**Fixed-volume micropipette, 50 µL**

**Who needs it and why**
- Teaching, clinical and routine laboratories that dispense the same 50 µL of watery liquid all day.
- It is a hand-held air-displacement pipette with one set volume and disposable tips. The user can't select a wrong volume.

**Market**
- 30,000 a year, at a middle price.

**Measuring**
- Delivers 50 µL within 0.8 % after adjustment.
- Our service staff can adjust it by at least 2 µL either way. The setting must hold in daily use.
- After delivery, the same thumb movement expels at least 15 % of the volume as extra air, to clear the last drop.

**In the hand**
- Total thumb travel at most 15 mm.
- Thumb force at most 10 N up to the end of measuring and 30 N at the very end. A rise of at least 5 N marks the change.
- The same hand releases the tip, with at most 25 N.
- At most 100 g, and 260 mm long without its tip. The grip is at most 40 mm across where the fingers close.
- It hangs on the forefinger when the hand opens.
- The volume is readable on the body, and wiping can't rub it off.

**Must fit**
- Standard 200 µL tips, 50 mm long: bore 5.2 mm at the mouth, narrowing 0.07 mm in diameter per mm for 10 mm. They seat 7 mm deep with 0.04 mm of interference. The collar is 6.6 mm outside at the mouth.
- With a tip on, it reaches 100 mm into a tube of 12 mm bore.

**Abuse loads**
- 40 N on the plunger, 45 N on the tip release, 50 N when a tip is pushed on.

**Cleaning**
- The outside is wiped with 70 % ethanol.
- The section that enters tubes comes off and bears steam at 121 °C for 20 minutes.

# The design

**What 50 µL within 0.8 % means**

The error allowed is 0.4 µL. Everything that sets the stroke must therefore be stiff, and one stop must be adjustable. The grip may be soft and light, as long as it sets nothing. The structure must carry 40 N down from the thumb and 50 N up from the tip.

**Decisions**

1. **A 2.5 mm piston.** It sweeps 4.91 mm² × 10.45 mm = 51.3 µL.
   - A 2 mm piston needs 16.3 mm for that, over the 15 mm limit before any blow-out.
   - A 3 mm piston needs only 7.3 mm, but a stop 0.05 mm out then costs 0.35 µL, nearly the whole tolerance. At 2.5 mm it costs 0.25 µL.

2. **A long, slim nose, paid for in air.** Reaching 100 mm into a 12 mm tube leaves room for a tapered cone and a thin sleeve, Ø10.4 at most over that length.
   - Moving the seal and its spring down there would shorten the air column. But a 9.5 mm recess, two 1.1 mm walls, clearance and the sleeve come to over 14 mm, so they stay above.
   - About 570 µL of air then lies over the liquid. A 24 mm water column pulls with 235 Pa, which stretches the air by 570 × 235 / 101,000 = 1.3 µL. That is why the piston sweeps 51.3 µL to draw 50.

3. **A seal that stands still.** The alternative is a ring travelling on the piston in a moulded bore. With 0.5° of draft, that bore changes by 0.12 mm in radius over the full travel, half of the ring's 0.225 mm squeeze.
   - Instead a polished steel piston slides through a fixed O-ring. The gland is Ø5.05 × 1.7 mm, which gives 15 % squeeze and 84 % fill.
   - A bush closes the gland and lands on the cone, so the return spring never presses on the ring.

4. **Two springs make the step in force.** One spring gives no step. A ball catch gives one, but its resistance drops once it is passed, and the thumb falls through.
   - The return spring (0.8 mm wire, 18 coils) has 0.36 N/mm. It gives 2.9 N at rest and 6.7 N after the stroke; O-ring drag adds about 0.6 N.
   - The knob then lands in a stop sleeve, held up by a second spring of 1.36 N/mm compressed 7.55 mm, which adds 10.3 N.
   - After 3 mm more the sleeve lands on a solid shelf, before either spring is solid.

5. **One core carries every plunger stop.** The rod's collar meets the shelf from below, the stop sleeve meets it from above, and the calibration nut screws into the same piece. If a stop lay in the handle, the 0.3 mm of play in the core's latches would cost 1.5 µL. The core is acetal, for stiff threads and sliding faces.
   - Thumb load leaves through two latches. Each takes 20 N at 3 mm from the middle of its arm: 60 N·mm / 3.8 mm³, plus compression, is about 18 MPa.
   - Tip load leaves through the core's foot onto a step in the handle: 50 N over about 82 × 0.45 mm is 1.4 MPa.

6. **The first stop is adjustable.** The nut has a 1 mm pitch, so a turn is 4.9 µL and 0.4 µL is about 29°. A squeezed rubber ring holds the setting, also while blow-out takes the spring load off the nut. Its slots need a service key, so users don't turn it by accident.

7. **Tip release beside the plunger.** Pressing the plunger further to eject would add 6.5 mm to 13.45 mm, well over 15 mm. A separate button, in one piece with its pusher, drives the sleeve round the cone. This makes the grip 33 mm deep, within the limit.

8. **The lower section comes apart.** A small fork joins pusher and sleeve. With the button held down the fork can be pinched, and the sleeve pulls off. The cone then unscrews by its 12 mm hexagon. The piston head only rests against the rod, so piston, spring, bush and ring leave with the cone. PVDF, stainless steel, silicone and a polypropylene sleeve suit the steam.

9. **Handle.** White polypropylene resists ethanol and keeps the mass down. A hook reaching 22 mm forward rests on the forefinger; it is cored out from above, and a pressed-in cover closes the hollow. The printed volume marker lies behind a clear lens, out of reach of the cloth. It reads "50 µL" along the body, white on black. Figures 4 mm high make the line about 14 mm long, and with the tail of the µ about 5.2 mm high, inside the window of 20 × 6.4 mm.

**How each piece is made**

At 30,000 a year moulds are justified for thirteen pieces.
- **Handle:** two mould halves and two long slides, with 0.5° of draft inside.
- **Core:** unscrewing cores for both threads; split jaws for latches and lens pocket.
- **Tip cone:** one cavity without a seam on the tip taper, polished pins for the bore, split jaws for the thread.
- **Piston head:** moulded over a groove in the finished piston.
- **Knob, cap, sleeves, nut, bush, pusher, cover and lens:** moulded, with gates kept off stop faces.
- **Piston:** 316 wire, ground centreless to ±0.003 mm and polished.
- **Plunger rod:** 304 wire, its collar headed and its knurl rolled.
- **Springs:** coiled from stainless wire.
- **Marker:** die-cut polycarbonate film, printed.
- **Bought:** silicone O-ring 2.4 × 1.5, EPDM friction ring 14.5 × 1.5, tips.

**Order of assembly**

1. Put the pusher into the handle from above, and its spring on the leg from below.
2. Lay the marker in the core, press in the lens and pass the rod up through the hub.
3. Press the core in from below until both latches click. Press the button until the fork clicks through the foot.
4. Drop in blow-out spring and stop sleeve; screw in the nut with its friction ring.
5. Back the rod and press on the knob. Snap on the cap and press in the hook cover.
6. Thread return spring, bush and O-ring onto the greased piston, put them into the cone and screw it in.
7. Hold the button down and push the sleeve up until it latches.
8. Cycle the plunger, fit a tip, test for leaks, and calibrate by weighing water.

**Check against the brief**

| Target | Verdict |
|---|---|
| 50 µL within 0.8 % | To be tested at steady temperature; drift is still open, see the weak spots |
| Adjustment 2 µL | Met: 4.9 µL each way |
| Setting holds | To be tested |
| 15 % extra air | Met: 14.7 µL, and 9.8 µL with the nut a full turn in |
| Travel 15 mm | Met: 13.45 mm |
| Thumb 10 N and 30 N | Met by calculation: 7.6 N at most, then 22.7 N |
| Step 5 N | Met by calculation: 8.9 N with the nut a turn out |
| Tip release 25 N | Missed at high friction: about 23 N expected, 11 to 32 N estimated. Before tooling, the cone must be changed to grip the tip over less length. That also holds and seals less, so release and leak tests with several makes of tip must settle how much. The model still has the cone with the longer grip |
| 100 g, 260 mm | Met: 83 g, 236 mm |
| Grip 40 mm | Met: 33 mm |
| Hangs on the forefinger | To be tested with different hands |
| Volume readable, safe from wiping | Wiping met: marker behind a lens. Legibility of the 4 mm figures through the curved lens is to be tested; the model shows the film without its print |
| Standard tip | Met: cone Ø4.75 at its end, same taper |
| 100 mm into a 12 mm tube | Met: Ø10.4 at most for 114 mm |
| Abuse loads | To be tested. The highest stress worked above is 18 MPa in the latches, against about 65 MPa at yield for acetal. The 45 N on the tip release isn't worked yet: bending of button and pusher must be, before release |
| Ethanol, steam | Materials chosen for it; sizes after repeated steam cycles, and the pressed-in polycarbonate lens under ethanol, to be tested |
| Middle price | Not costed |

**Weak spots**
- The long air column is sensitive to warmth: 1 °C between drawing and delivering moves 570 / 293 = 1.9 µL, against 0.4 µL allowed. This stays open: the buyer must be asked how steady the temperature is, and if it drifts by more than 0.2 °C the air column must be made smaller. The allowance for stretch also holds only for watery liquids.
- Calibrating for a longer stroke shortens the blow-out, to 2 mm at the limit.
- Nothing yet stops the nut from being unscrewed too far outward. It needs a stop, or a limit of one turn in the service instructions.
- Handle, core, rod and knob stay out of the autoclave; only the lower section is designed for it.

design.py (build123d, millimetres) builds the pieces and their assembly, and ends with product, the parts list, where each made piece names the folder of its shop programs. Its other words: bodies: what moves as one, the first standing still; joins: how the copies of a body hold; joints: a tree, each at 0 in the pose drawn; holds_by: the pair that keeps a setting, or hand, or load; stops: copies that meet at the end of a range; followers: pushed along until they touch; springs: their two ends; order: each copy with the way it comes from, and how far; show: about six seconds of the product at work; stands: false if it is held, hung or bolted down; comes_out: pulls right out; pushed: stays until it is moved on; limbs: a latch, tab or flap that bends as part of its piece; yearly: how many are made in a year; spec: the ratings, loads, sizes and flows of such a product; tolerances: datums, sizes and fits that matter, by piece.

FILE: design.py
"""Fixed-volume air-displacement micropipette, 50 µL, with its tip."""
from math import radians, tan

from build123d import *


draft = 0.5
slope = tan(radians(draft))
UP = (Align.CENTER, Align.CENTER, Align.MIN)

# Travels: a 2.5 piston sweeps 51.3 µL in 10.45, which draws 50 µL, as the water's weight stretches the air above it
stroke, blow_out, eject = 10.45, 3, 6.5

# Tip and cone mate as "tip 200" and "tip cone 200"
tip_length, tip_bore, tip_seat = 50, 5.2, 7
taper, taper_length, cone_end_d = 0.07, 10, 4.75
collar_d, collar_h, tip_body_d, tip_neck, tip_neck_d, orifice, tip_wall = 6.5, 8, 5.7, 34.5, 4.1, 0.5, 0.35
cone_lead_in = (0.4, 0.7)

# Heights above the tip's end
cone_z = tip_length - tip_seat
tip_gap = 1.8
sleeve_z = tip_length + tip_gap
handle_z, cap_z = 129, 270.3
core_z, shelf_z, nut_z, knob_z = 140, 216.5, 238.5, 245
gland_z, piston_z, head_z = 118, 108.5, 161.5

# Handle, from its lower rim
front_r, back_r, back_x, wall, skirt = 13, 9, 11, 1.6, 1.15
# Half of the outer skin, from the grip round to the back
skin = [(-front_r, 0), (-12, 5), (-9.2, 9.2), (-5, 12), (0, front_r), (5, 12.1), (10, 10.2), (14.4, 8.4), (18.4, 5.1), (back_x + back_r, 0)]
shoulder_h, step_x = 104.5, 11.4
crown = [(13, 120.2), (0, 122.7), (-14, 123.7)]  # arc of the top face
partition_h, partition_t, ledge_h, mouth_d, channel_r = 85, 1.3, 119.5, 17.4, 7.6
seat_ribs, rib_w, rib_l = 6, 1, 7  # crush ribs round the core's top
window_h, window_w, window_l, bevel = 51, 6.4, 20, 40
slot_h, slot_w, slot_l = 26.5, 8, 3
grooves, groove_h, groove_pitch, groove_r, groove_depth, groove_end = 13, 29.7, 6, 1.7, 0.5, -4.6
# Sections of the hook: point on its back, point on its underside, half its width; its end is thinned against sinks
hook = [((-8, 122), (-8, 108), 8.2), ((-12.5, 123.4), (-12.8, 112), 8.1), ((-18, 124.1), (-17.7, 115.5), 8),
        ((-25, 122.7), (-22.8, 116), 8), ((-31, 118.6), (-28.1, 114.7), 7.8), ((-34.1, 113.5), (-30.8, 111.3), 7.2),
        ((-34.8, 109.5), (-31.8, 108.4), 5.8), ((-33.9, 107.4), (-32.6, 107), 3)]
hook_blend = 3
hook_section = [(1, 0), (0.93, 0.55), (0.72, 0.85), (0, 1), (-0.72, 0.85), (-0.93, 0.55), (-1, 0), (-0.75, -0.68), (0, -1), (0.75, -0.68)]
# Hook cover, a patch of a ball, in the handle's frame
dome_at, dome_r, cover_t = (-17.6, 0, 105.8), 19.3, 1.6
cover_x, cover_l, cover_w, cover_r = -20.6, 20.6, 12.4, 4.5
peg_d, peg_x, peg_h, peg_ribs = 3.6, -18.8, 118.6, 8
hollow_l, hollow_w, hollow_floor_at, hollow_floor_r = 15, 10.6, (-21.5, 0, 104.2), 14

# Core
core_d, core_top_d, core_bore, core_top_bore = 18.6, 19.6, 14.8, 15.3
core_l, foot_t, foot_press, shelf_t, hub_d, hub_h = 108, 2, 0.04, 2.5, 7.8, 6
foot_h = core_z + foot_t - handle_z  # the foot seats on a step in the handle, close to the latches
pitch, cone_thread, nut_thread, thread_l = 1, 16, 17, 7.5
drag_bore, drag_l = 17.2, 4.5  # plain bore for the friction ring, above the nut's thread
nut_seat = nut_z - pitch - core_z  # shoulder that stops the calibration nut one turn in
latch_w, latch_l, slit, barb, barb_angle, latch_play = 6, 12.5, 1.2, 0.7, 15, 0.3
pane_w, pane_l, pocket_y, marker_t, lens_r = 7.8, 21.6, 8.5, 0.5, 10.7

# Plunger
knob_d, neck_h = 11.1, 22.8
cap_d, cap_rim_d, cap_h, cap_waist, flutes, flute_d = 18.6, 16.8, 8.4, 6.2, 12, 4
knob_head_d, knob_head_h, bead, bead_h, lug_angle = 14.6, 4.8, 0.32, 1.5, 40  # the cap snaps over the knob's head
rod_d, rod_grip, rod_collar_d, rod_collar_t, knurl_d, press = 5, 7.5, 9, 2, 4.8, 0.1
nut_h, nut_bore, key_w, key_depth = 11.5, 11.3, 2, 1.5
nut_collar_d, nut_collar_h = 13, 2.2  # the calibration nut's collar stands just proud of the handle
drag_ring_bore, drag_root, drag_h, drag_w = 14.5, 14.7, 6.3, 1.9  # friction ring and its groove
stop_d, web = 14.2, 1.6
head_d, head_t, head_grip, socket_h, bush_t, nose_h, guide_d = 14.3, 2.5, 7, 3, 2.3, 1.5, 7.1
piston_d, lead_in, air_bore = 2.5, (0.3, 0.8), 3.3
ring_bore, cord, gland_d, gland_h, recess_d = 2.4, 1.5, 5.05, 1.7, 9.5  # the O-ring is squeezed 15% and fills 84% of its gland
shaft_d, barrel_d, flange_d, flange_t, hexagon_af = 7.6, 14.2, 18, 2.5, 12
rod_z = head_z + head_t
piston_l = head_z - piston_z
piston_outline = [(piston_d / 2 - inset, z) for inset, z in [(lead_in[0], 0), (0, lead_in[1]), (0, piston_l - 4.3), (0.25, piston_l - 4), (0.25, piston_l - 2.3), (0, piston_l - 2),
                                                             (0, piston_l - lead_in[1]), (lead_in[0], piston_l)]]
rod_l = knob_z + rod_grip - rod_z
rod_stop = shelf_z - rod_z
rod_outline = [(0, 0), (rod_d / 2 - 0.6, 0), (rod_d / 2, 0.6), (rod_d / 2, rod_stop - rod_collar_t - 0.3), (rod_d / 2 + 0.3, rod_stop - rod_collar_t),
               (rod_collar_d / 2 - 0.3, rod_stop - rod_collar_t), (rod_collar_d / 2, rod_stop - rod_collar_t + 0.3), (rod_collar_d / 2, rod_stop - 0.3),
               (rod_collar_d / 2 - 0.3, rod_stop), (rod_d / 2 + 0.3, rod_stop), (rod_d / 2, rod_stop + 0.3), (rod_d / 2, rod_l - rod_grip - 0.8),
               (knurl_d / 2, rod_l - rod_grip - 0.5), (knurl_d / 2, rod_l - 0.5), (knurl_d / 2 - 0.4, rod_l), (0, rod_l)]
bush_z = gland_z + gland_h + nose_h
stop_z = shelf_z + shelf_t + blow_out
floor_z = knob_z - stroke

# Ejector
sleeve_end_d, sleeve_bore, sleeve_wall = 8.2, 5.8, 1.2
# Sections of the sleeve's bulb: height, front, back, half its width
bulb = [(62.3, -5.2, 5.2, 5.2), (67.9, -8.1, 12.2, 8.6), (70.7, -8.8, 12.5, 9.3)]
pusher_z = core_z - flange_t
sleeve_l = pusher_z - sleeve_z
button_h, blade_h = 103.5, handle_z + partition_h + eject - pusher_z
button_x, button_w, button_t, button_slope, nose_r, stem_r, pusher_x = 28.6, 16, 7, 9, 6.5, 7.4, 11.8
leg_x, leg_d, leg_l, blade_r = 14.1, 5.7, 32.5, 6.2
fork_x, fork_t, fork_w, fork_l, fork_root, fork_slit, fork_barb, fork_play = 14.9, 2.6, 4.4, 8, 9, 1.8, 0.55, 0.2
lug_t, lug_outline = 3, [(8.5, 6.8), (18, 3.8), (18, -3.8), (8.5, -6.8)]

# Springs
return_spring = dict(wire=0.8, outer=9, active_coils=18, free_length=46, fitted_length=head_z - bush_z - bush_t)
blow_out_spring = dict(wire=1.1, outer=14.4, active_coils=4, free_length=21.5, fitted_length=floor_z - web - shelf_z - shelf_t)
ejector_spring = dict(wire=0.6, outer=7.2, active_coils=12, free_length=35, fitted_length=pusher_z + leg_l - core_z - foot_t)


def profile(*points):
    """Half section of a round piece, from corners (radius, height) or (radius, height, fillet)."""
    with BuildSketch(Plane.XZ) as section:
        Polygon(*[point[:2] for point in points], align=None)
        for r, z, radius in (point for point in points if len(point) > 2):
            fillet(section.vertices().sort_by_distance((r, z))[0], radius)
    return section.sketch


def egg(inset=0, z=0):
    """Outline of the room in the handle: a round front and a smaller round back."""
    with BuildSketch(Plane.XY.offset(z)) as outline:
        front, back, turn = front_r - inset, back_r - inset, (front_r - back_r) / back_x
        a, b = Vector(turn, (1 - turn**2) ** 0.5), Vector(turn, -((1 - turn**2) ** 0.5))
        centre = Vector(back_x, 0)
        with BuildLine():
            ThreePointArc(a * front, (-front, 0), b * front)
            Line(b * front, centre + b * back)
            ThreePointArc(centre + b * back, (back_x + back, 0), centre + a * back)
            Line(centre + a * back, a * front)
        make_face()
    return outline.sketch


def half_round(radius, flat_x, z):
    """D section of the pusher and of its channel."""
    with BuildSketch(Plane.XY.offset(z)) as section:
        with Locations((back_x, 0)):
            Circle(radius)
        split(bisect_by=Plane.YZ.offset(flat_x))
    return section.sketch


def leg_section(play=0):
    """The pusher's leg: round for its spring, with flats from which the barbs stand out."""
    with BuildSketch() as section:
        with Locations((leg_x, 0)):
            Circle(leg_d / 2 + play)
        with Locations((pusher_x - play, 0)):
            Rectangle(2 * leg_d, fork_w + 2 * play, align=(Align.MIN, Align.CENTER), mode=Mode.INTERSECT)
    return section.sketch


def handle_room():
    """The room for the core, with the step for its foot; higher up a partition divides it from the pusher's channel."""
    with BuildPart() as room:
        extrude(egg(wall), amount=ledge_h, taper=draft)
        extrude(egg(skirt), amount=foot_h, taper=draft)
        with BuildSketch(Plane.XZ):
            x = step_x - partition_t
            Polygon((x + (ledge_h - partition_h) * slope, partition_h), (30, partition_h), (30, ledge_h), (x, ledge_h), align=None)
        extrude(amount=front_r, both=True, mode=Mode.SUBTRACT)
    return room.part


def dome(radius):
    """The ball of which the hook cover is a part."""
    with BuildPart() as ball:
        with Locations(dome_at):
            Sphere(radius, rotation=(90, 0, -90))
    return ball.part


def make_handle():
    with BuildPart() as recess:  # seat of the cover, and the hollow that cores out the hook
        with BuildSketch(Plane.XY.offset(dome_at[2] + 5)):
            with Locations((cover_x, 0)):
                RectangleRounded(cover_l + 0.3, cover_w + 0.3, cover_r + 0.15)
        extrude(amount=20)
        add(dome(dome_r - cover_t), mode=Mode.SUBTRACT)
        with BuildSketch(Plane.XY.offset(peg_h + 7)):
            with Locations((peg_x, 0)):
                RectangleRounded(hollow_l, hollow_w, cover_r - 1)
                Circle(peg_d / 2 + 1.1, mode=Mode.SUBTRACT)
        extrude(amount=-12, taper=1)
        with Locations(hollow_floor_at):
            Cylinder(hollow_floor_r, 2 * cover_w, rotation=(90, 0, 0), mode=Mode.SUBTRACT)
        fillet(recess.faces().filter_by(GeomType.SPHERE).sort_by(SortBy.AREA)[-1].inner_wires()[0].edges(), 0.3)
        with Locations((peg_x, 0, peg_h - 0.4)):
            Cylinder(peg_d / 2, 8, align=UP)
    with BuildPart() as groove:
        Torus(front_r + groove_r - groove_depth, groove_r)
        split(bisect_by=Plane.YZ.offset(groove_end), keep=Keep.BOTTOM)
    with BuildPart() as rib:
        crest = (core_top_d - press) / 2
        with BuildSketch(Plane.XZ):
            Polygon((crest, 0.5), (crest, -rib_l), (front_r - 1, -rib_l - 5), (front_r - 1, 0.5), align=None)
        extrude(amount=rib_w / 2, both=True)
    with BuildPart() as handle:
        with BuildSketch():
            with BuildLine():
                Spline(*skin[::-1], *[(x, -y) for x, y in skin if y], periodic=True)
            make_face()
        extrude(amount=ledge_h + 10, dir=(0, 0, 1))
        with BuildSketch(Plane.XZ):  # crowned top, and the step for the ejector button
            with BuildLine():
                ThreePointArc(*crown)
                Polyline(crown[-1], (crown[-1][0], 140), (crown[0][0], 140), crown[0])
            make_face()
            Polygon((step_x, shoulder_h), (30, shoulder_h), (30, shoulder_h + 30), (step_x - 30 * slope, shoulder_h + 30), align=None)
        extrude(amount=20, both=True, mode=Mode.SUBTRACT)
        fillet([e for e in handle.edges() if e.center().Z > shoulder_h + 1], 1.8)
        fillet(handle.edges().group_by(Axis.Z)[0], 0.6)
        for back, under, half in hook:
            back, under = Vector(back[0], 0, back[1]), Vector(under[0], 0, under[1])
            with BuildSketch(Plane((back + under) / 2, x_dir=(0, 1, 0), z_dir=Vector(0, 1, 0).cross(back - under))):
                with BuildLine():
                    Spline([(u * half, v * (back - under).length / 2) for u, v in hook_section], periodic=True)
                make_face()
        loft()
        fillet([e for e in handle.edges() if all(-front_r - 0.5 < (e @ t).X < groove_end and (e @ t).Z > shoulder_h for t in (0, 0.5, 1))], hook_blend)
        add(recess.part, mode=Mode.SUBTRACT)
        # Room for the core and channel for the pusher
        with Locations((0, 0, ledge_h)), PolarLocations(0, seat_ribs, start_angle=180 / seat_ribs):
            ribs = add(rib.part, mode=Mode.PRIVATE)
        add(handle_room() - ribs, mode=Mode.SUBTRACT)
        revolve(profile((0, ledge_h), (mouth_d / 2, ledge_h), (mouth_d / 2 + 10 * slope, ledge_h + 10), (0, ledge_h + 10)), mode=Mode.SUBTRACT)
        guide_l = shoulder_h - partition_h
        extrude(half_round(channel_r + guide_l * slope, step_x, shoulder_h), amount=-guide_l, taper=draft, mode=Mode.SUBTRACT)
        for depth in (0, 2):  # volume window, bevelled
            with BuildSketch(Plane.XZ.offset(front_r + 0.1 - depth)):
                with Locations((0, window_h)):
                    flare = 3 - 2 * depth * tan(radians(bevel))
                    RectangleRounded(window_w + flare, window_l + flare, 0.6)
        loft(mode=Mode.SUBTRACT)
        with BuildSketch(Plane.XZ):
            with Locations((0, window_h)):
                RectangleRounded(window_w, window_l, 0.4)
        extrude(amount=front_r, mode=Mode.SUBTRACT)
        with BuildSketch(Plane.XZ):  # latch slots
            with Locations((0, slot_h)):
                RectangleRounded(slot_w, slot_l, 0.8)
        extrude(amount=front_r + 1, both=True, mode=Mode.SUBTRACT)
        with Locations(*[(0, 0, groove_h + i * groove_pitch) for i in range(grooves)]):
            add(groove.part, mode=Mode.SUBTRACT)
    return handle.part


def make_hook_cover():
    r = (peg_d + press) / 2
    with BuildPart() as peg:  # its ribs crush in the handle's boss
        with BuildSketch():
            Circle(peg_d / 2 - 0.1)
            with PolarLocations(r - 0.3, peg_ribs):
                Rectangle(0.7, 0.6)
        extrude(amount=10)
        revolve(profile((r - 1.1, 0), (r - 0.3, 0), (r, 0.3), (r, 10), (r - 1.2, 10)), mode=Mode.INTERSECT)
    with BuildPart() as cover:
        with BuildSketch(Plane.XY.offset(dome_at[2])):
            with Locations((cover_x, 0)):
                RectangleRounded(cover_l, cover_w, cover_r)
        extrude(amount=dome_r + 1)
        add(dome(dome_r - cover_t), mode=Mode.SUBTRACT)
        add(peg.part.moved(Location((peg_x, 0, peg_h))) & dome(dome_r - cover_t / 2))
        add(dome(dome_r), mode=Mode.INTERSECT)
    return cover.part


def make_core():  # carries the whole mechanism
    shelf, top = shelf_z - core_z, shelf_z + shelf_t - core_z
    hole = rod_d / 2 + 0.15
    latch_h = handle_z + slot_h - slot_l / 2 - core_z
    pane = Plane.XZ.offset(pocket_y).shift_origin((0, -pocket_y, handle_z + window_h - core_z))
    sill, rise = front_r - wall - slot_h * slope, tan(radians(barb_angle))
    with BuildPart() as barbs:  # a barb dips as its arm bends in, so its underside rises outward to swing over the slot's edge
        revolve(profile((core_bore / 2, latch_h), (sill - latch_play / rise, latch_h), (sill + barb, latch_h + latch_play + barb * rise), (sill + barb, latch_h + 1),
                        (sill - 0.1, latch_h + slot_l - 0.3), (core_bore / 2, latch_h + slot_l + 1.5)))
        Box(latch_w, 2 * front_r, core_l, align=UP, mode=Mode.INTERSECT)
    with BuildPart() as core:
        extrude(egg(skirt + foot_h * slope - foot_press), amount=foot_t)  # the foot is a tight fit in the handle, and keys it
        revolve(profile((0, 0), (core_top_d / 2, 0), (core_top_d / 2, thread_l), (core_d / 2, thread_l + 1.5), (core_d / 2, top), (core_top_d / 2, top + 1.5),
                        (core_top_d / 2, core_l - 0.4), (core_top_d / 2 - 0.4, core_l), (0, core_l)))
        with BuildSketch(pane):  # frame and pocket for marker and lens
            RectangleRounded(pane_w + 2.6, pane_l + 2.6, 2)
        frame = extrude(amount=2.5, both=True, mode=Mode.PRIVATE)
        add(frame & Solid.make_cylinder(lens_r, core_l))
        with BuildSketch(pane):
            RectangleRounded(pane_w, pane_l, 1)
            Rectangle(2.4, pane_l + 3)  # clears the lens's gate either way round
        extrude(amount=3, mode=Mode.SUBTRACT)
        add(barbs.part)
        with BuildSketch(Plane.XZ):  # slits that free the two latches
            with Locations((0, latch_h - slit)):
                Rectangle(latch_w + 2 * slit, latch_l + slit, align=(Align.CENTER, Align.MIN))
            with Locations((0, latch_h)):
                Rectangle(latch_w, latch_l, align=(Align.CENTER, Align.MIN), mode=Mode.SUBTRACT)
        extrude(amount=front_r, both=True, mode=Mode.SUBTRACT)
        revolve(profile((0, 0), (cone_thread / 2, 0), (cone_thread / 2, thread_l), (core_bore / 2, thread_l + 0.6), (core_bore / 2 - (shelf - thread_l) * slope, shelf),
                        (hole + 0.4, shelf), (hole, shelf + 0.4), (hole, top + hub_h), (hub_d / 2 - 0.1, top + hub_h), (hub_d / 2, top),
                        (core_top_bore / 2 - (nut_seat - top) * slope, top), (core_top_bore / 2, nut_seat), (nut_thread / 2, nut_seat), (nut_thread / 2, core_l - drag_l),
                        (drag_bore / 2 - 0.02, core_l - drag_l), (drag_bore / 2 + 0.03, core_l - 0.6), (drag_bore / 2 + 0.3, core_l), (0, core_l)), mode=Mode.SUBTRACT)
        extrude(leg_section(0.15), amount=foot_t, mode=Mode.SUBTRACT)  # guides the pusher's leg, and catches its barbs while the sleeve is off
    return core.part


def make_volume_marker():  # its printed figure is left off
    with BuildPart() as marker:
        with BuildSketch():
            RectangleRounded(pane_w - 0.3, pane_l - 0.3, 1)
        extrude(amount=marker_t)
    return marker.part


def make_window_lens():  # pressed into the core's pocket, onto the marker
    with BuildPart() as lens:
        with BuildSketch():
            RectangleRounded(pane_w + press / 2, pane_l + press / 2, 1)
        extrude(amount=3)
        with Locations((0, 0, -pocket_y - marker_t)):
            Cylinder(lens_r, 2 * pane_l, rotation=(90, 0, 0), mode=Mode.INTERSECT)
    return lens.part


def make_cap():
    r, rim, bore = cap_d / 2, cap_rim_d / 2, knob_head_d / 2 + 0.02
    with BuildPart() as lug:  # two lugs let the skirt go oval, so that a hand gets it on and off
        revolve(profile((bore, bead_h), (bore - bead - 0.02, bead_h - 0.6), (bore - bead - 0.02, 0.5), (bore + 0.1, 0.1), (bore + 0.4, 0.1), (bore + 0.4, bead_h)), revolution_arc=lug_angle)
    with BuildPart() as cap:
        with BuildSketch(Plane.XZ):
            with BuildLine():
                RadiusArc((rim - 0.5, 0), (rim + 0.1, 0.5), -0.6)
                RadiusArc((rim + 0.1, 0.5), (r, cap_waist), -25)
                RadiusArc((r, cap_waist), (r - 1.1, cap_waist + 1.2), -1.3)
                TangentArc((0, cap_h), (r - 1.1, cap_waist + 1.2), tangent=(1, 0))
                Polyline((0, cap_h), (0, cap_h - 2), (bore - 2, cap_h - 2.4), (bore - 0.8, knob_head_h), (bore - 0.04, knob_head_h - 0.76), (bore, bead_h), (bore + 0.25, 0), (rim - 0.5, 0))
            make_face()
        revolve()
        with PolarLocations(0, 2, start_angle=lug_angle):
            add(lug.part)
        with PolarLocations(rim + 0.2 + flute_d / 2, flutes, start_angle=180 / flutes):
            Cone(flute_d / 2 + 0.08, flute_d / 2 - 0.08, cap_h, align=UP, mode=Mode.SUBTRACT)
    return cap.part


def make_knob():
    rim, r, head = cap_z - knob_z, knob_d / 2, knob_head_d / 2
    top, end, hole = rim + knob_head_h, r - neck_h * slope, (knurl_d - press) / 2
    with BuildPart() as knob:
        revolve(profile((hole + 0.4, 0), (end - 0.2, 0), (end, 0.2), (r, neck_h, 0.8), (head - 0.42, rim - 1, 1.5), (head - bead - 0.02, rim + bead_h - 0.6), (head, rim + bead_h),
                        (head - 0.3, top - 0.48), (head - 0.78, top), (head - 1.9, top), (head - 2, rim), (r - 1.6, neck_h + 0.8, 2), (r - 1.9, rod_grip + 2, 1),
                        (0, rod_grip + 2), (0, rod_grip), (hole, rod_grip), (hole, 0.8)))
    return knob.part


def make_plunger_rod():  # its headed collar is the upper stop; the knurl for the knob is drawn plain
    with BuildPart() as rod:
        revolve(profile(*rod_outline))
    return rod.part


def make_calibration_nut():  # its collar guides the knob
    r, bore, root, collar, top = nut_thread / 2, nut_bore / 2, drag_root / 2, nut_collar_d / 2, nut_h + nut_collar_h
    with BuildPart() as nut:
        revolve(profile((bore + top * slope, 0), (r - 0.4, 0), (r, 0.4), (r, drag_h), (root, drag_h), (root, drag_h + drag_w), (r - 0.1, drag_h + drag_w), (r - 0.1, nut_h - 0.4),
                        (r - 0.5, nut_h), (collar + 0.05, nut_h), (collar, top), (bore + 0.2, top), (bore, top - 0.3)))
        with Locations((0, 0, nut_h)), PolarLocations(collar + 0.05, 4, start_angle=45):  # slots for the maker's service key
            Box(r, key_w, 2 * key_depth, align=(Align.MIN, Align.CENTER, Align.CENTER), mode=Mode.SUBTRACT)
    return nut.part


def make_stop_sleeve():  # its mouth leads the knob in, and its floor is relieved under the knob's gate
    floor, rim = floor_z - stop_z, nut_z - stop_z
    r, tube, bore = stop_d / 2, hub_d / 2 + 0.15, nut_bore / 2
    with BuildPart() as sleeve:
        revolve(profile((tube + 0.15, 0), (tube + web + 0.1, 0), (tube + web + 0.25, floor - web, 0.2), (r, floor - web), (r - 0.1, rim), (bore + 0.6, rim), (bore + 0.1, rim - 1.2),
                        (bore, floor, 0.2), (tube + 0.5, floor), (tube + 0.4, floor - 0.4), (tube, floor - 0.4)))
    return sleeve.part


def make_piston():  # so long that it stays in bush and O-ring with the spring free: the four go in and out as one
    with BuildPart() as piston:
        revolve(profile((0, 0), *piston_outline, (0, piston_l)))
    return piston.part


def make_piston_head():  # moulded over the piston's grooved end; it runs in the core's bore, and so guides piston and rod
    socket, r, top = rod_d / 2 + 0.2, head_d / 2, head_t + socket_h
    with BuildPart() as head:
        revolve(profile((0, -head_grip), (guide_d / 2 - 0.3, -head_grip), (guide_d / 2, 0, 0.2), (r - 0.4, 0), (r, 0.6), (r, head_t - 0.4), (r - 0.3, head_t),
                        (socket + 2.2, head_t, 0.6), (socket + 2.1, top), (socket + 0.9, top), (socket, head_t + 1.5), (socket, head_t, 0.5), (0, head_t)))
        revolve(profile((0, -piston_l), *[(r, z - piston_l) for r, z in piston_outline], (0, 0)), mode=Mode.SUBTRACT)
    return head.part


def make_seal_bush():  # its flange lands in the cone and takes the return spring; its nose closes the gland
    bore, r, nose = piston_d / 2 + 0.1, recess_d / 2 - 0.1, gland_d / 2 - 0.1
    with BuildPart() as bush:
        revolve(profile((bore, -nose_h), (nose, -nose_h), (nose + 0.1, 0, 0.2), (r - 0.3, 0), (r, 0.3), (r, bush_t), (guide_d / 2, bush_t, 0.2), (guide_d / 2 - 0.3, bush_t + 4),
                        (bore + 0.5, bush_t + 4), (bore + 0.06, bush_t + 3.3)))
    return bush.part


def make_tip_cone():  # the cylinder
    gland, floor, seat, top = gland_z - cone_z, bush_z - cone_z, core_z - cone_z, core_z + thread_l - 1 - cone_z
    barrel, hub, r, (nose_in, nose_l) = handle_z - cone_z, hexagon_af / 2 - 0.2, recess_d / 2, cone_lead_in
    throat = air_bore / 2 - (gland - taper_length) * slope
    with BuildPart() as cone:
        with BuildSketch(Plane.XY.offset(barrel)):
            RegularPolygon(hexagon_af / 2 - 0.02, 6, major_radius=False)
        extrude(amount=floor - barrel, taper=draft)
        revolve(profile((0, 0), (cone_end_d / 2 - nose_in, 0), ((cone_end_d + taper * nose_l) / 2, nose_l), ((cone_end_d + taper * taper_length) / 2, taper_length),
                        (shaft_d / 2, gland - 2.5, 3), (shaft_d / 2 + 0.9, gland + 0.5), (hub, floor - 1), (hub + 0.1, barrel),
                        (barrel_d / 2, barrel), (barrel_d / 2 + 0.15, seat - flange_t, 0.3), (flange_d / 2, seat - flange_t), (flange_d / 2, seat), (cone_thread / 2, seat),
                        (cone_thread / 2, top - 0.6), (cone_thread / 2 - 0.6, top), (0, top)))
        revolve(profile((0, 0), (throat + taper_length * slope, 0), (throat, taper_length), (air_bore / 2, gland, 0.1),
                        (gland_d / 2, gland), (gland_d / 2, gland + gland_h + 0.3), (gland_d / 2 + 0.6, floor), (r, floor), (r + 0.15, seat - 1),
                        (cone_thread / 2 - 2, seat + 0.5), (cone_thread / 2 - 1.9, top), (0, top)), mode=Mode.SUBTRACT)
    return cone.part


def make_ejector_pusher():
    barb_z, half, front, back = -lug_t - fork_play, fork_w / 2, fork_x - fork_t / 2, fork_x + fork_t / 2
    with BuildPart() as fork:  # with the button held down its ends stand below the handle, and are pinched to free the sleeve
        with BuildSketch(Plane.YZ.offset(fork_x)):
            Polygon((0, 0), (0, -fork_l), (half - 0.25, -fork_l), (half + fork_barb, barb_z - 2), (half + fork_barb, barb_z), (half, barb_z), (half, 0), align=None)
            mirror(about=Plane.YZ)
        extrude(amount=fork_t / 2, both=True)
        with BuildSketch(Plane.XZ):  # lead-in
            Polygon((front, 0), (front, 1.5 - fork_l), (leg_x, -fork_l), (back - 0.7, -fork_l), (back, 1.5 - fork_l), (back, 0), align=None)
        extrude(amount=fork_w, both=True, mode=Mode.INTERSECT)
        with Locations((leg_x, 0)):  # it passes through the spring
            Cylinder(leg_d / 2 + 0.1, 2 * fork_l, mode=Mode.INTERSECT)
    with BuildPart() as button:
        with BuildSketch(Plane.XY.offset(button_h)):
            with BuildLine():
                side = Line((pusher_x, button_w / 2), (button_x - nose_r + 0.9, nose_r - 0.06))
                nose = TangentArc(side @ 1, ((side @ 1).X, -(side @ 1).Y), tangent=side % 1)
                Polyline(nose @ 1, (pusher_x, -button_w / 2), side @ 0)
            make_face()
        extrude(amount=button_t + 1, dir=(0, 0, 1))
        split(bisect_by=Plane((pusher_x, 0, button_h + 0.01), z_dir=(-1.2 * slope, 0, 1)))
        split(bisect_by=Plane((pusher_x, 0, button_h + button_t), z_dir=(tan(radians(button_slope)), 0, 1)), keep=Keep.BOTTOM)
        rim = [e for e in button.edges() if e.center().X > pusher_x + 1 and e.length > button_t]
        fillet([e for e in rim if e.center().Z > button_h + 1], 2)
        fillet([e for e in button.edges() if e.center().X > pusher_x + 1 and e.center().Z < button_h + 0.5], 1)
    with BuildPart() as pusher:
        add(button.part)
        extrude(half_round(stem_r, pusher_x, blade_h), amount=button_h - blade_h + 1.4)
        fillet(pusher.edges().filter_by(GeomType.ELLIPSE).sort_by_distance((back_x + stem_r, 0, button_h))[0], 0.8)
        # Blade, leg and fork
        extrude(half_round(blade_r, pusher_x, leg_l), amount=blade_h - leg_l)
        hollow = extrude(half_round(blade_r - web, pusher_x, leg_l), amount=blade_h - leg_l + 2, mode=Mode.PRIVATE)
        add(hollow.split(Plane((pusher_x, 0, leg_l + 2), z_dir=(-0.1, 0, 1))), mode=Mode.SUBTRACT)
        extrude(half_round(stem_r - web, pusher_x, blade_h + 2), amount=button_h - blade_h, mode=Mode.SUBTRACT)
        for x, width, height in ((pusher_x, button_w - 4, 3.2), (button_x - 3.5, button_w - 9, 1.3)):
            with BuildSketch(Plane.YZ.offset(x)):
                with Locations((0, button_h + 1.7 + (x - pusher_x) * 0.02)):
                    Rectangle(width, height, align=(Align.CENTER, Align.MIN))
        loft(mode=Mode.SUBTRACT)
        extrude(leg_section(), amount=leg_l)  # in front of the fork its end stands on the sleeve's wall
        add(fork.part)
        with BuildSketch(Plane.YZ.offset(leg_x)):  # the fork's slit, wider at its ends, and two slots that core the leg
            SlotOverall(2 * fork_root, fork_slit, rotation=90)
            Polygon((-fork_slit / 2, barb_z), (-fork_slit / 2 - 0.25, -fork_l), (fork_slit / 2 + 0.25, -fork_l), (fork_slit / 2, barb_z), align=None)
            with Locations((0, (fork_root + leg_l) / 2 + 0.75)), GridLocations(0, (leg_l - fork_root) / 2, 1, 2):
                SlotOverall((leg_l - fork_root) / 2 - 2.5, fork_slit, rotation=90)
        extrude(amount=leg_d, both=True, mode=Mode.SUBTRACT)
    return pusher.part


def bulb_sections(inset):
    """Outlines of the ejector sleeve from its neck to its rim."""
    z, front, back, half = bulb[-1]
    grow = (sleeve_l - z) * slope * 2
    rows = [(z + inset * 0.4, *rest) for z, *rest in bulb] + [(sleeve_l, front - grow, back + grow, half + grow)]
    return [Face(Wire(Edge.make_ellipse((back - front) / 2 - inset, half - inset, Plane(((back + front) / 2, 0, z))))) for z, front, back, half in rows]


def make_ejector_sleeve():
    neck_h, neck_r = bulb[0][0], bulb[0][2]
    with BuildPart() as sleeve:
        Cone(sleeve_end_d / 2, neck_r, neck_h, align=UP)
        fillet(sleeve.edges().sort_by(Axis.Z)[0], 0.8)
        loft(bulb_sections(0), ruled=True)
        with BuildSketch(Plane.XY.offset(sleeve_l)) as lug:  # takes the pusher's fork, and spreads into the rim
            Polygon(*lug_outline[::-1], align=None)
            fillet(lug.vertices().group_by(Axis.X)[-1], 1.8)
        extrude(amount=-lug_t)
        fillet([e for e in sleeve.edges().filter_by_position(Axis.Z, sleeve_l - lug_t - 0.01, sleeve_l - lug_t + 0.01) if e.geom_type not in (GeomType.LINE, GeomType.CIRCLE)], 0.6)
        Cone(sleeve_bore / 2, neck_r - sleeve_wall, neck_h + sleeve_wall * 0.4, align=UP, mode=Mode.SUBTRACT)
        loft(bulb_sections(sleeve_wall), ruled=True, mode=Mode.SUBTRACT)
        for depth, flare in ((0, 0.5), (0.8, 0), (lug_t, 0)):  # the mouth flares on three sides; the fourth is the leg's seat
            with BuildSketch(Plane.XY.offset(sleeve_l - depth)):
                with Locations((fork_x + flare / 2, 0)):
                    Rectangle(fork_t + 0.3 + flare, fork_w + 0.2 + 2 * flare)
        loft(ruled=True, mode=Mode.SUBTRACT)
    return sleeve.part


def make_tip():  # a "tip 200"; its collar stands on a rack, and grips the cone with two bands
    collar, neck = tip_length - collar_h, tip_neck_d / 2
    bore = [((tip_bore - taper * depth) / 2 + relief, tip_length - depth) for depth, relief in [(0, 0.2), (0.4, 0), (2, 0), (2.3, 0.03), (4.7, 0.03), (5, 0), (taper_length, 0)]]
    with BuildPart() as tip:
        revolve(profile((orifice / 2, 0), (orifice / 2 + tip_wall, 0), (neck, tip_neck), (neck + 0.3, tip_neck), (tip_body_d / 2, collar), (collar_d / 2, collar),
                        (collar_d / 2 + collar_h * slope, tip_length), *bore, (neck - tip_wall, tip_neck)))
    return tip.part


def make_spring(wire, outer, fitted_length, **_):  # a coil with closed ends, drawn as the tube that it fills
    with BuildPart() as spring:
        Cylinder(outer / 2, fitted_length, align=UP)
        Cylinder(outer / 2 - wire, fitted_length, align=UP, mode=Mode.SUBTRACT)
    return spring.part


def make_return_spring():
    return make_spring(**return_spring)


def make_blow_out_spring():
    return make_spring(**blow_out_spring)


def make_ejector_spring():
    return make_spring(**ejector_spring)


def o_ring(bore):
    with BuildPart() as ring:
        Torus((bore + cord) / 2, cord / 2)
    return ring.part


def make_o_ring():  # silicone, 50 Shore A, greased; squeezed, it just spans the gland from floor to bush, but is drawn round
    return o_ring(ring_bore)


def make_friction_ring():  # dry; it keeps the calibration while the stop sleeve is off the nut
    return o_ring(drag_ring_bore)


def thread(male, d, pitch, z0, z1):
    return {"male": male, "d": d, "pitch": pitch, "from": [0, 0, z0], "to": [0, 0, z1]}


threads = {
    "Core": [thread(False, cone_thread, pitch, 0, thread_l), thread(False, nut_thread, pitch, core_l - drag_l, nut_seat)],
    "Tip cone": [thread(True, cone_thread, pitch, core_z - cone_z + thread_l - 1, core_z - cone_z)],
    "Calibration nut": [thread(True, nut_thread, pitch, 0, drag_h)],
}

if __name__ == "__main__":
    assembly = Compound(children=[
        Location((0, 0, handle_z)) * make_handle(),  # Handle-1
        Location((0, 0, handle_z)) * make_hook_cover(),  # Hook cover-1
        Location((0, 0, core_z)) * make_core(),  # Core-1
        Location((0, -pocket_y, handle_z + window_h), (90, 0, 0)) * make_volume_marker(),  # Volume marker-1
        Location((0, -pocket_y - marker_t, handle_z + window_h), (90, 0, 0)) * make_window_lens(),  # Window lens-1
        Location((0, 0, cap_z), (0, 0, 180 / flutes)) * make_cap(),  # Cap-1
        Location((0, 0, knob_z)) * make_knob(),  # Knob-1
        Location((0, 0, rod_z)) * make_plunger_rod(),  # Plunger rod-1
        Location((0, 0, nut_z)) * make_calibration_nut(),  # Calibration nut-1
        Location((0, 0, nut_z + drag_h + drag_w / 2)) * make_friction_ring(),  # Friction ring-1
        Location((0, 0, stop_z)) * make_stop_sleeve(),  # Stop sleeve-1
        Location((0, 0, shelf_z + shelf_t)) * make_blow_out_spring(),  # Blow-out spring-1
        Location((0, 0, piston_z)) * make_piston(),  # Piston-1
        Location((0, 0, head_z)) * make_piston_head(),  # Piston head-1
        Location((0, 0, bush_z + bush_t)) * make_return_spring(),  # Return spring-1
        Location((0, 0, bush_z)) * make_seal_bush(),  # Seal bush-1
        Location((0, 0, gland_z + gland_h / 2)) * make_o_ring(),  # O-ring-1
        Location((0, 0, cone_z)) * make_tip_cone(),  # Tip cone-1
        Location((0, 0, pusher_z)) * make_ejector_pusher(),  # Ejector pusher-1
        Location((leg_x, 0, core_z + foot_t)) * make_ejector_spring(),  # Ejector spring-1
        Location((0, 0, sleeve_z)) * make_ejector_sleeve(),  # Ejector sleeve-1
        Location((0, 0, 0)) * make_tip(),  # Tip-1
    ])


def made(name, material, finish, **more):
    entry = {"folder": name.lower().replace(" ", "_").replace("-", "_"), "material": material, "finish": finish, **more}
    return {name: entry | ({"threads": threads[name]} if name in threads else {})}


def put(copy, way, travel):
    return {"put": [copy], "from": way, "travel": travel}


def slide(name, travel, **more):
    return {"name": name, "type": "slide", "on": "frame", "moves": name, "at": [0, 0, core_z], "axis": [0, 0, -1], "range": [0, travel], **more}


def prong(name, side):
    """One half of the pusher's fork, which bends inward from its root."""
    root = fork_root - 2
    box = [[pusher_x, min(0, side * fork_w), -fork_l - 1], [leg_x + leg_d, max(0, side * fork_w), root]]
    return {"name": name, "of": "Ejector pusher-1", "box": box, "at": [leg_x, side * (fork_w + fork_slit) / 4, pusher_z + root], "axis": [-side, 0, 0], "range": [0, pinch]}


def act(name, joint, grip, at, by, curve):
    return {"act": name, "joint": joint, "from": curve[0][0], "to": curve[-1][0], "grip": grip, "at": at, "hold": "Handle-1", "by": by, "curve": curve, "source": "worked"}


SEAL, TAPER = ["Piston-1", "O-ring-1"], ["Tip-1", "Tip cone-1"]
GREY, POM, STEEL = "#747c7e plastic", "acetal (POM)", "stainless steel 304"
ABOVE, BELOW, FRONT = [0, 0, 1], [0, 0, -1], [0, -1, 0]
full, pinch = stroke + blow_out, 4  # the prongs bend by so many degrees
thumb, button = [0, 0, cap_z + cap_h], [back_x + 8, 0, pusher_z + button_h + 5.5]

product = {
    "name": "Fixed-volume micropipette, 50 µL",
    "yearly": 30000,
    "pieces": {
        **made("Handle", "PP", "#f1f1ee plastic"),
        **made("Hook cover", "PP", "#4c5254 plastic"),
        **made("Core", POM, "black plastic"),
        **made("Volume marker", "PC", "black plastic"),
        **made("Window lens", "PC", "clear"),
        **made("Cap", "PP", GREY),
        **made("Knob", "PP", GREY),
        **made("Plunger rod", STEEL, "stainless steel"),
        **made("Calibration nut", POM, "#4c5254 plastic"),
        **made("Stop sleeve", POM, "white plastic"),
        **made("Blow-out spring", STEEL, "stainless steel"),
        **made("Piston", "stainless steel 316", "stainless steel"),
        **made("Piston head", "PVDF", "white plastic"),
        **made("Return spring", STEEL, "stainless steel"),
        **made("Seal bush", "PVDF", "black plastic"),
        **made("Tip cone", "PVDF", "#e6e6e2 plastic"),
        **made("Ejector pusher", POM, GREY),
        **made("Ejector spring", STEEL, "stainless steel"),
        **made("Ejector sleeve", "PP", GREY),
        "Tip": {"bought": "pipette tip 200 µL", "material": "PP medical", "finish": "clear"},  # a consumable
        "O-ring": {"bought": "ORING 2.4x1.5", "material": "silicone"},
        "Friction ring": {"bought": "ORING 14.5x1.5", "material": "rubber EPDM"},
    },
    "bodies": {
        "frame": ["Handle-1"],
        # The piston head is not fast to the rod: the return spring keeps it against the rod's end
        "plunger": ["Knob-1", "Cap-1", "Plunger rod-1", "Piston head-1", "Piston-1"],
        "calibration": ["Calibration nut-1", "Friction ring-1"],
        "blow-out": ["Stop sleeve-1"],
        "ejector": ["Ejector pusher-1"],
        "sleeve": ["Ejector sleeve-1"],
        "tip": ["Tip-1"],
    },
    "joins": [["Core-1", "Handle-1", "snap"], ["Hook cover-1", "Handle-1", "press"], ["Window lens-1", "Core-1", "press"],
              ["Knob-1", "Plunger rod-1", "press"], ["Cap-1", "Knob-1", "snap"], ["Piston head-1", "Piston-1", "overmould"]],
    "joints": [slide("plunger", full), slide("ejector", eject),
               # The stop sleeve is only sprung against the nut: it needn't turn with it, and loses what travel the nut is screwed in
               slide("blow-out", blow_out, on="calibration"),
               # The nut is set within one turn each way. Inward it meets a shoulder; outward it comes off its thread, and then hangs on the knob
               {"name": "calibration", "type": "screw", "on": "frame", "moves": "calibration", "at": [0, 0, nut_z], "axis": BELOW, "pitch": pitch,
                "range": [-360 * (core_z + core_l - nut_z + 0.5) / pitch, 360], "comes_out": True, "holds_by": ["Friction ring-1", "Core-1"]},
               # For cleaning, the button is held down and the fork pinched; the sleeve then pulls off
               slide("sleeve", 90, on="ejector", comes_out=True, after={"ejector": eject, "near prong": pinch, "far prong": pinch}, holds_by=["Ejector pusher-1", "Ejector sleeve-1"]),
               slide("tip", 110, loose=True, holds_by=TAPER)],
    "stops": [{"joint": "plunger", "at": 0, "between": ["Plunger rod-1", "Core-1"]},
              {"joint": "calibration", "at": 360, "between": ["Calibration nut-1", "Core-1"]},
              {"joint": "blow-out", "at": 0, "between": ["Stop sleeve-1", "Calibration nut-1"]},
              {"joint": "blow-out", "at": blow_out, "between": ["Stop sleeve-1", "Core-1"]},  # the plunger's second stop too
              {"joint": "ejector", "at": 0, "between": ["Ejector sleeve-1", "Tip cone-1"]},
              {"joint": "ejector", "at": eject, "between": ["Ejector pusher-1", "Handle-1"]}],
    "followers": [{"joint": "blow-out", "between": ["Stop sleeve-1", "Knob-1"], "toward": -1},
                  {"joint": "tip", "between": ["Tip-1", "Ejector sleeve-1"], "pushed": True}],
    "limbs": [prong("near prong", -1), prong("far prong", 1)],
    "springs": [{"copy": "Return spring-1", "from": ["frame", [0, 0, bush_z + bush_t]], "to": ["plunger", [0, 0, head_z]]},
                {"copy": "Blow-out spring-1", "from": ["frame", [0, 0, shelf_z + shelf_t]], "to": ["blow-out", [0, 0, floor_z - web]]},
                {"copy": "Ejector spring-1", "from": ["frame", [leg_x, 0, core_z + foot_t]], "to": ["ejector", [leg_x, 0, pusher_z + leg_l]]}],
    "order": [
        {"put": ["Handle-1"]},
        put("Ejector pusher-1", ABOVE, 125), put("Ejector spring-1", BELOW, 45),
        {"group": "core", "steps": [{"put": ["Core-1"]}, put("Volume marker-1", FRONT, 6), put("Window lens-1", FRONT, 6), put("Plunger rod-1", BELOW, 120)]},
        put("@core", BELOW, 130),
        put("Blow-out spring-1", ABOVE, 45), put("Stop sleeve-1", ABOVE, 40),
        {"group": "nut", "steps": [{"put": ["Calibration nut-1"]}, put("Friction ring-1", ABOVE, 8)]},
        put("@nut", ABOVE, 25),
        put("Knob-1", ABOVE, 18), put("Cap-1", ABOVE, 10), put("Hook cover-1", ABOVE, 12),
        {"group": "cone", "steps": [
            {"put": ["Tip cone-1"]},
            {"group": "piston", "steps": [{"put": ["Piston-1"]}, put("Piston head-1", ABOVE, 10),  # moulded on, not pushed on
                                          put("Return spring-1", BELOW, 55), put("Seal bush-1", BELOW, 20), put("O-ring-1", BELOW, 12)]},
            put("@piston", ABOVE, 40)]},
        put("@cone", BELOW, 45), put("Ejector sleeve-1", BELOW, 100),
        put("Tip-1", BELOW, 12)],
    "show": [{"move": {"plunger": stroke}, "seconds": 0.8}, {"move": {"plunger": 0}, "seconds": 1.2},
             {"move": {"plunger": stroke}, "seconds": 0.8}, {"move": {"plunger": full}, "seconds": 0.6}, {"move": {"plunger": 0}, "seconds": 0.8},
             {"move": {"ejector": eject}, "seconds": 1}, {"move": {"ejector": 0}, "seconds": 0.8}],
    "stands": False,
    "tolerances": {"Piston": {"features": [{"at": [piston_d / 2, 0, piston_l / 2], "size": [-0.003, 0.003], "ra": 0.1}]},
                   "Tip cone": {"features": [{"at": [gland_d / 2, 0, gland_z - cone_z + gland_h / 2], "size": [-0.04, 0.04], "ra": 0.4}]},
                   "Handle": {"features": [{"at": [peg_x + peg_d / 2, 0, peg_h + 2], "size": [-0.08, 0]}]}},  # the hook cover's peg stays tight
    "spec": {
        "size": [63.4, 2 * front_r, cap_z + cap_h], "grams": 83,
        "mates": [["Tip cone-1", "tip cone 200"], ["Tip-1", "tip 200"]],
        "wetted": ["Tip-1"], "meets": ["water", "ethanol", "autoclave"], "range_c": [4, 40],  # the lower section is autoclaved: tip, sleeve, cone, piston, spring, bush and O-ring
        "flows": [{"of": "air", "bar": 0.05, "in": [0, 0, 1], "out": [0, 0, piston_z - full - 1]}],
        "work": [{"drive": "plunger", "by": "finger", "out": "blow-out", "travel": blow_out}],
        "loads": [{"joint": "plunger", "newtons": 40}, {"joint": "ejector", "newtons": 45}, {"on": "Tip cone-1", "newtons": 50, "way": ABOVE, "at": [0, 0, cone_z]}],
        "acts": [
            act("tip on", "tip", "Tip-1", [0, 0, tip_length - 4], [TAPER], [[tip_seat, 0], [0.6, 0], [0, 29]]),
            act("plunger first stop", "plunger", "Cap-1", thumb, ["Return spring-1", SEAL], [[0, 3.4], [stroke, 7.2]]),
            act("release to draw", "plunger", "Cap-1", thumb, ["Return spring-1", SEAL], [[stroke, -5.8], [0, -2]]),
            act("plunger blow-out", "plunger", "Cap-1", thumb, ["Return spring-1", "Blow-out spring-1", SEAL], [[stroke - 0.3, 7.1], [stroke, 7.2], [stroke + 0.1, 17.6], [full, 22.6]]),
            act("tip eject", "ejector", "Ejector pusher-1", button, ["Ejector spring-1", TAPER], [[0, 2.3], [tip_gap, 2.9], [tip_gap + 0.1, 23], [tip_gap + 0.6, 3.1], [eject, 4.4]])],
    },
}
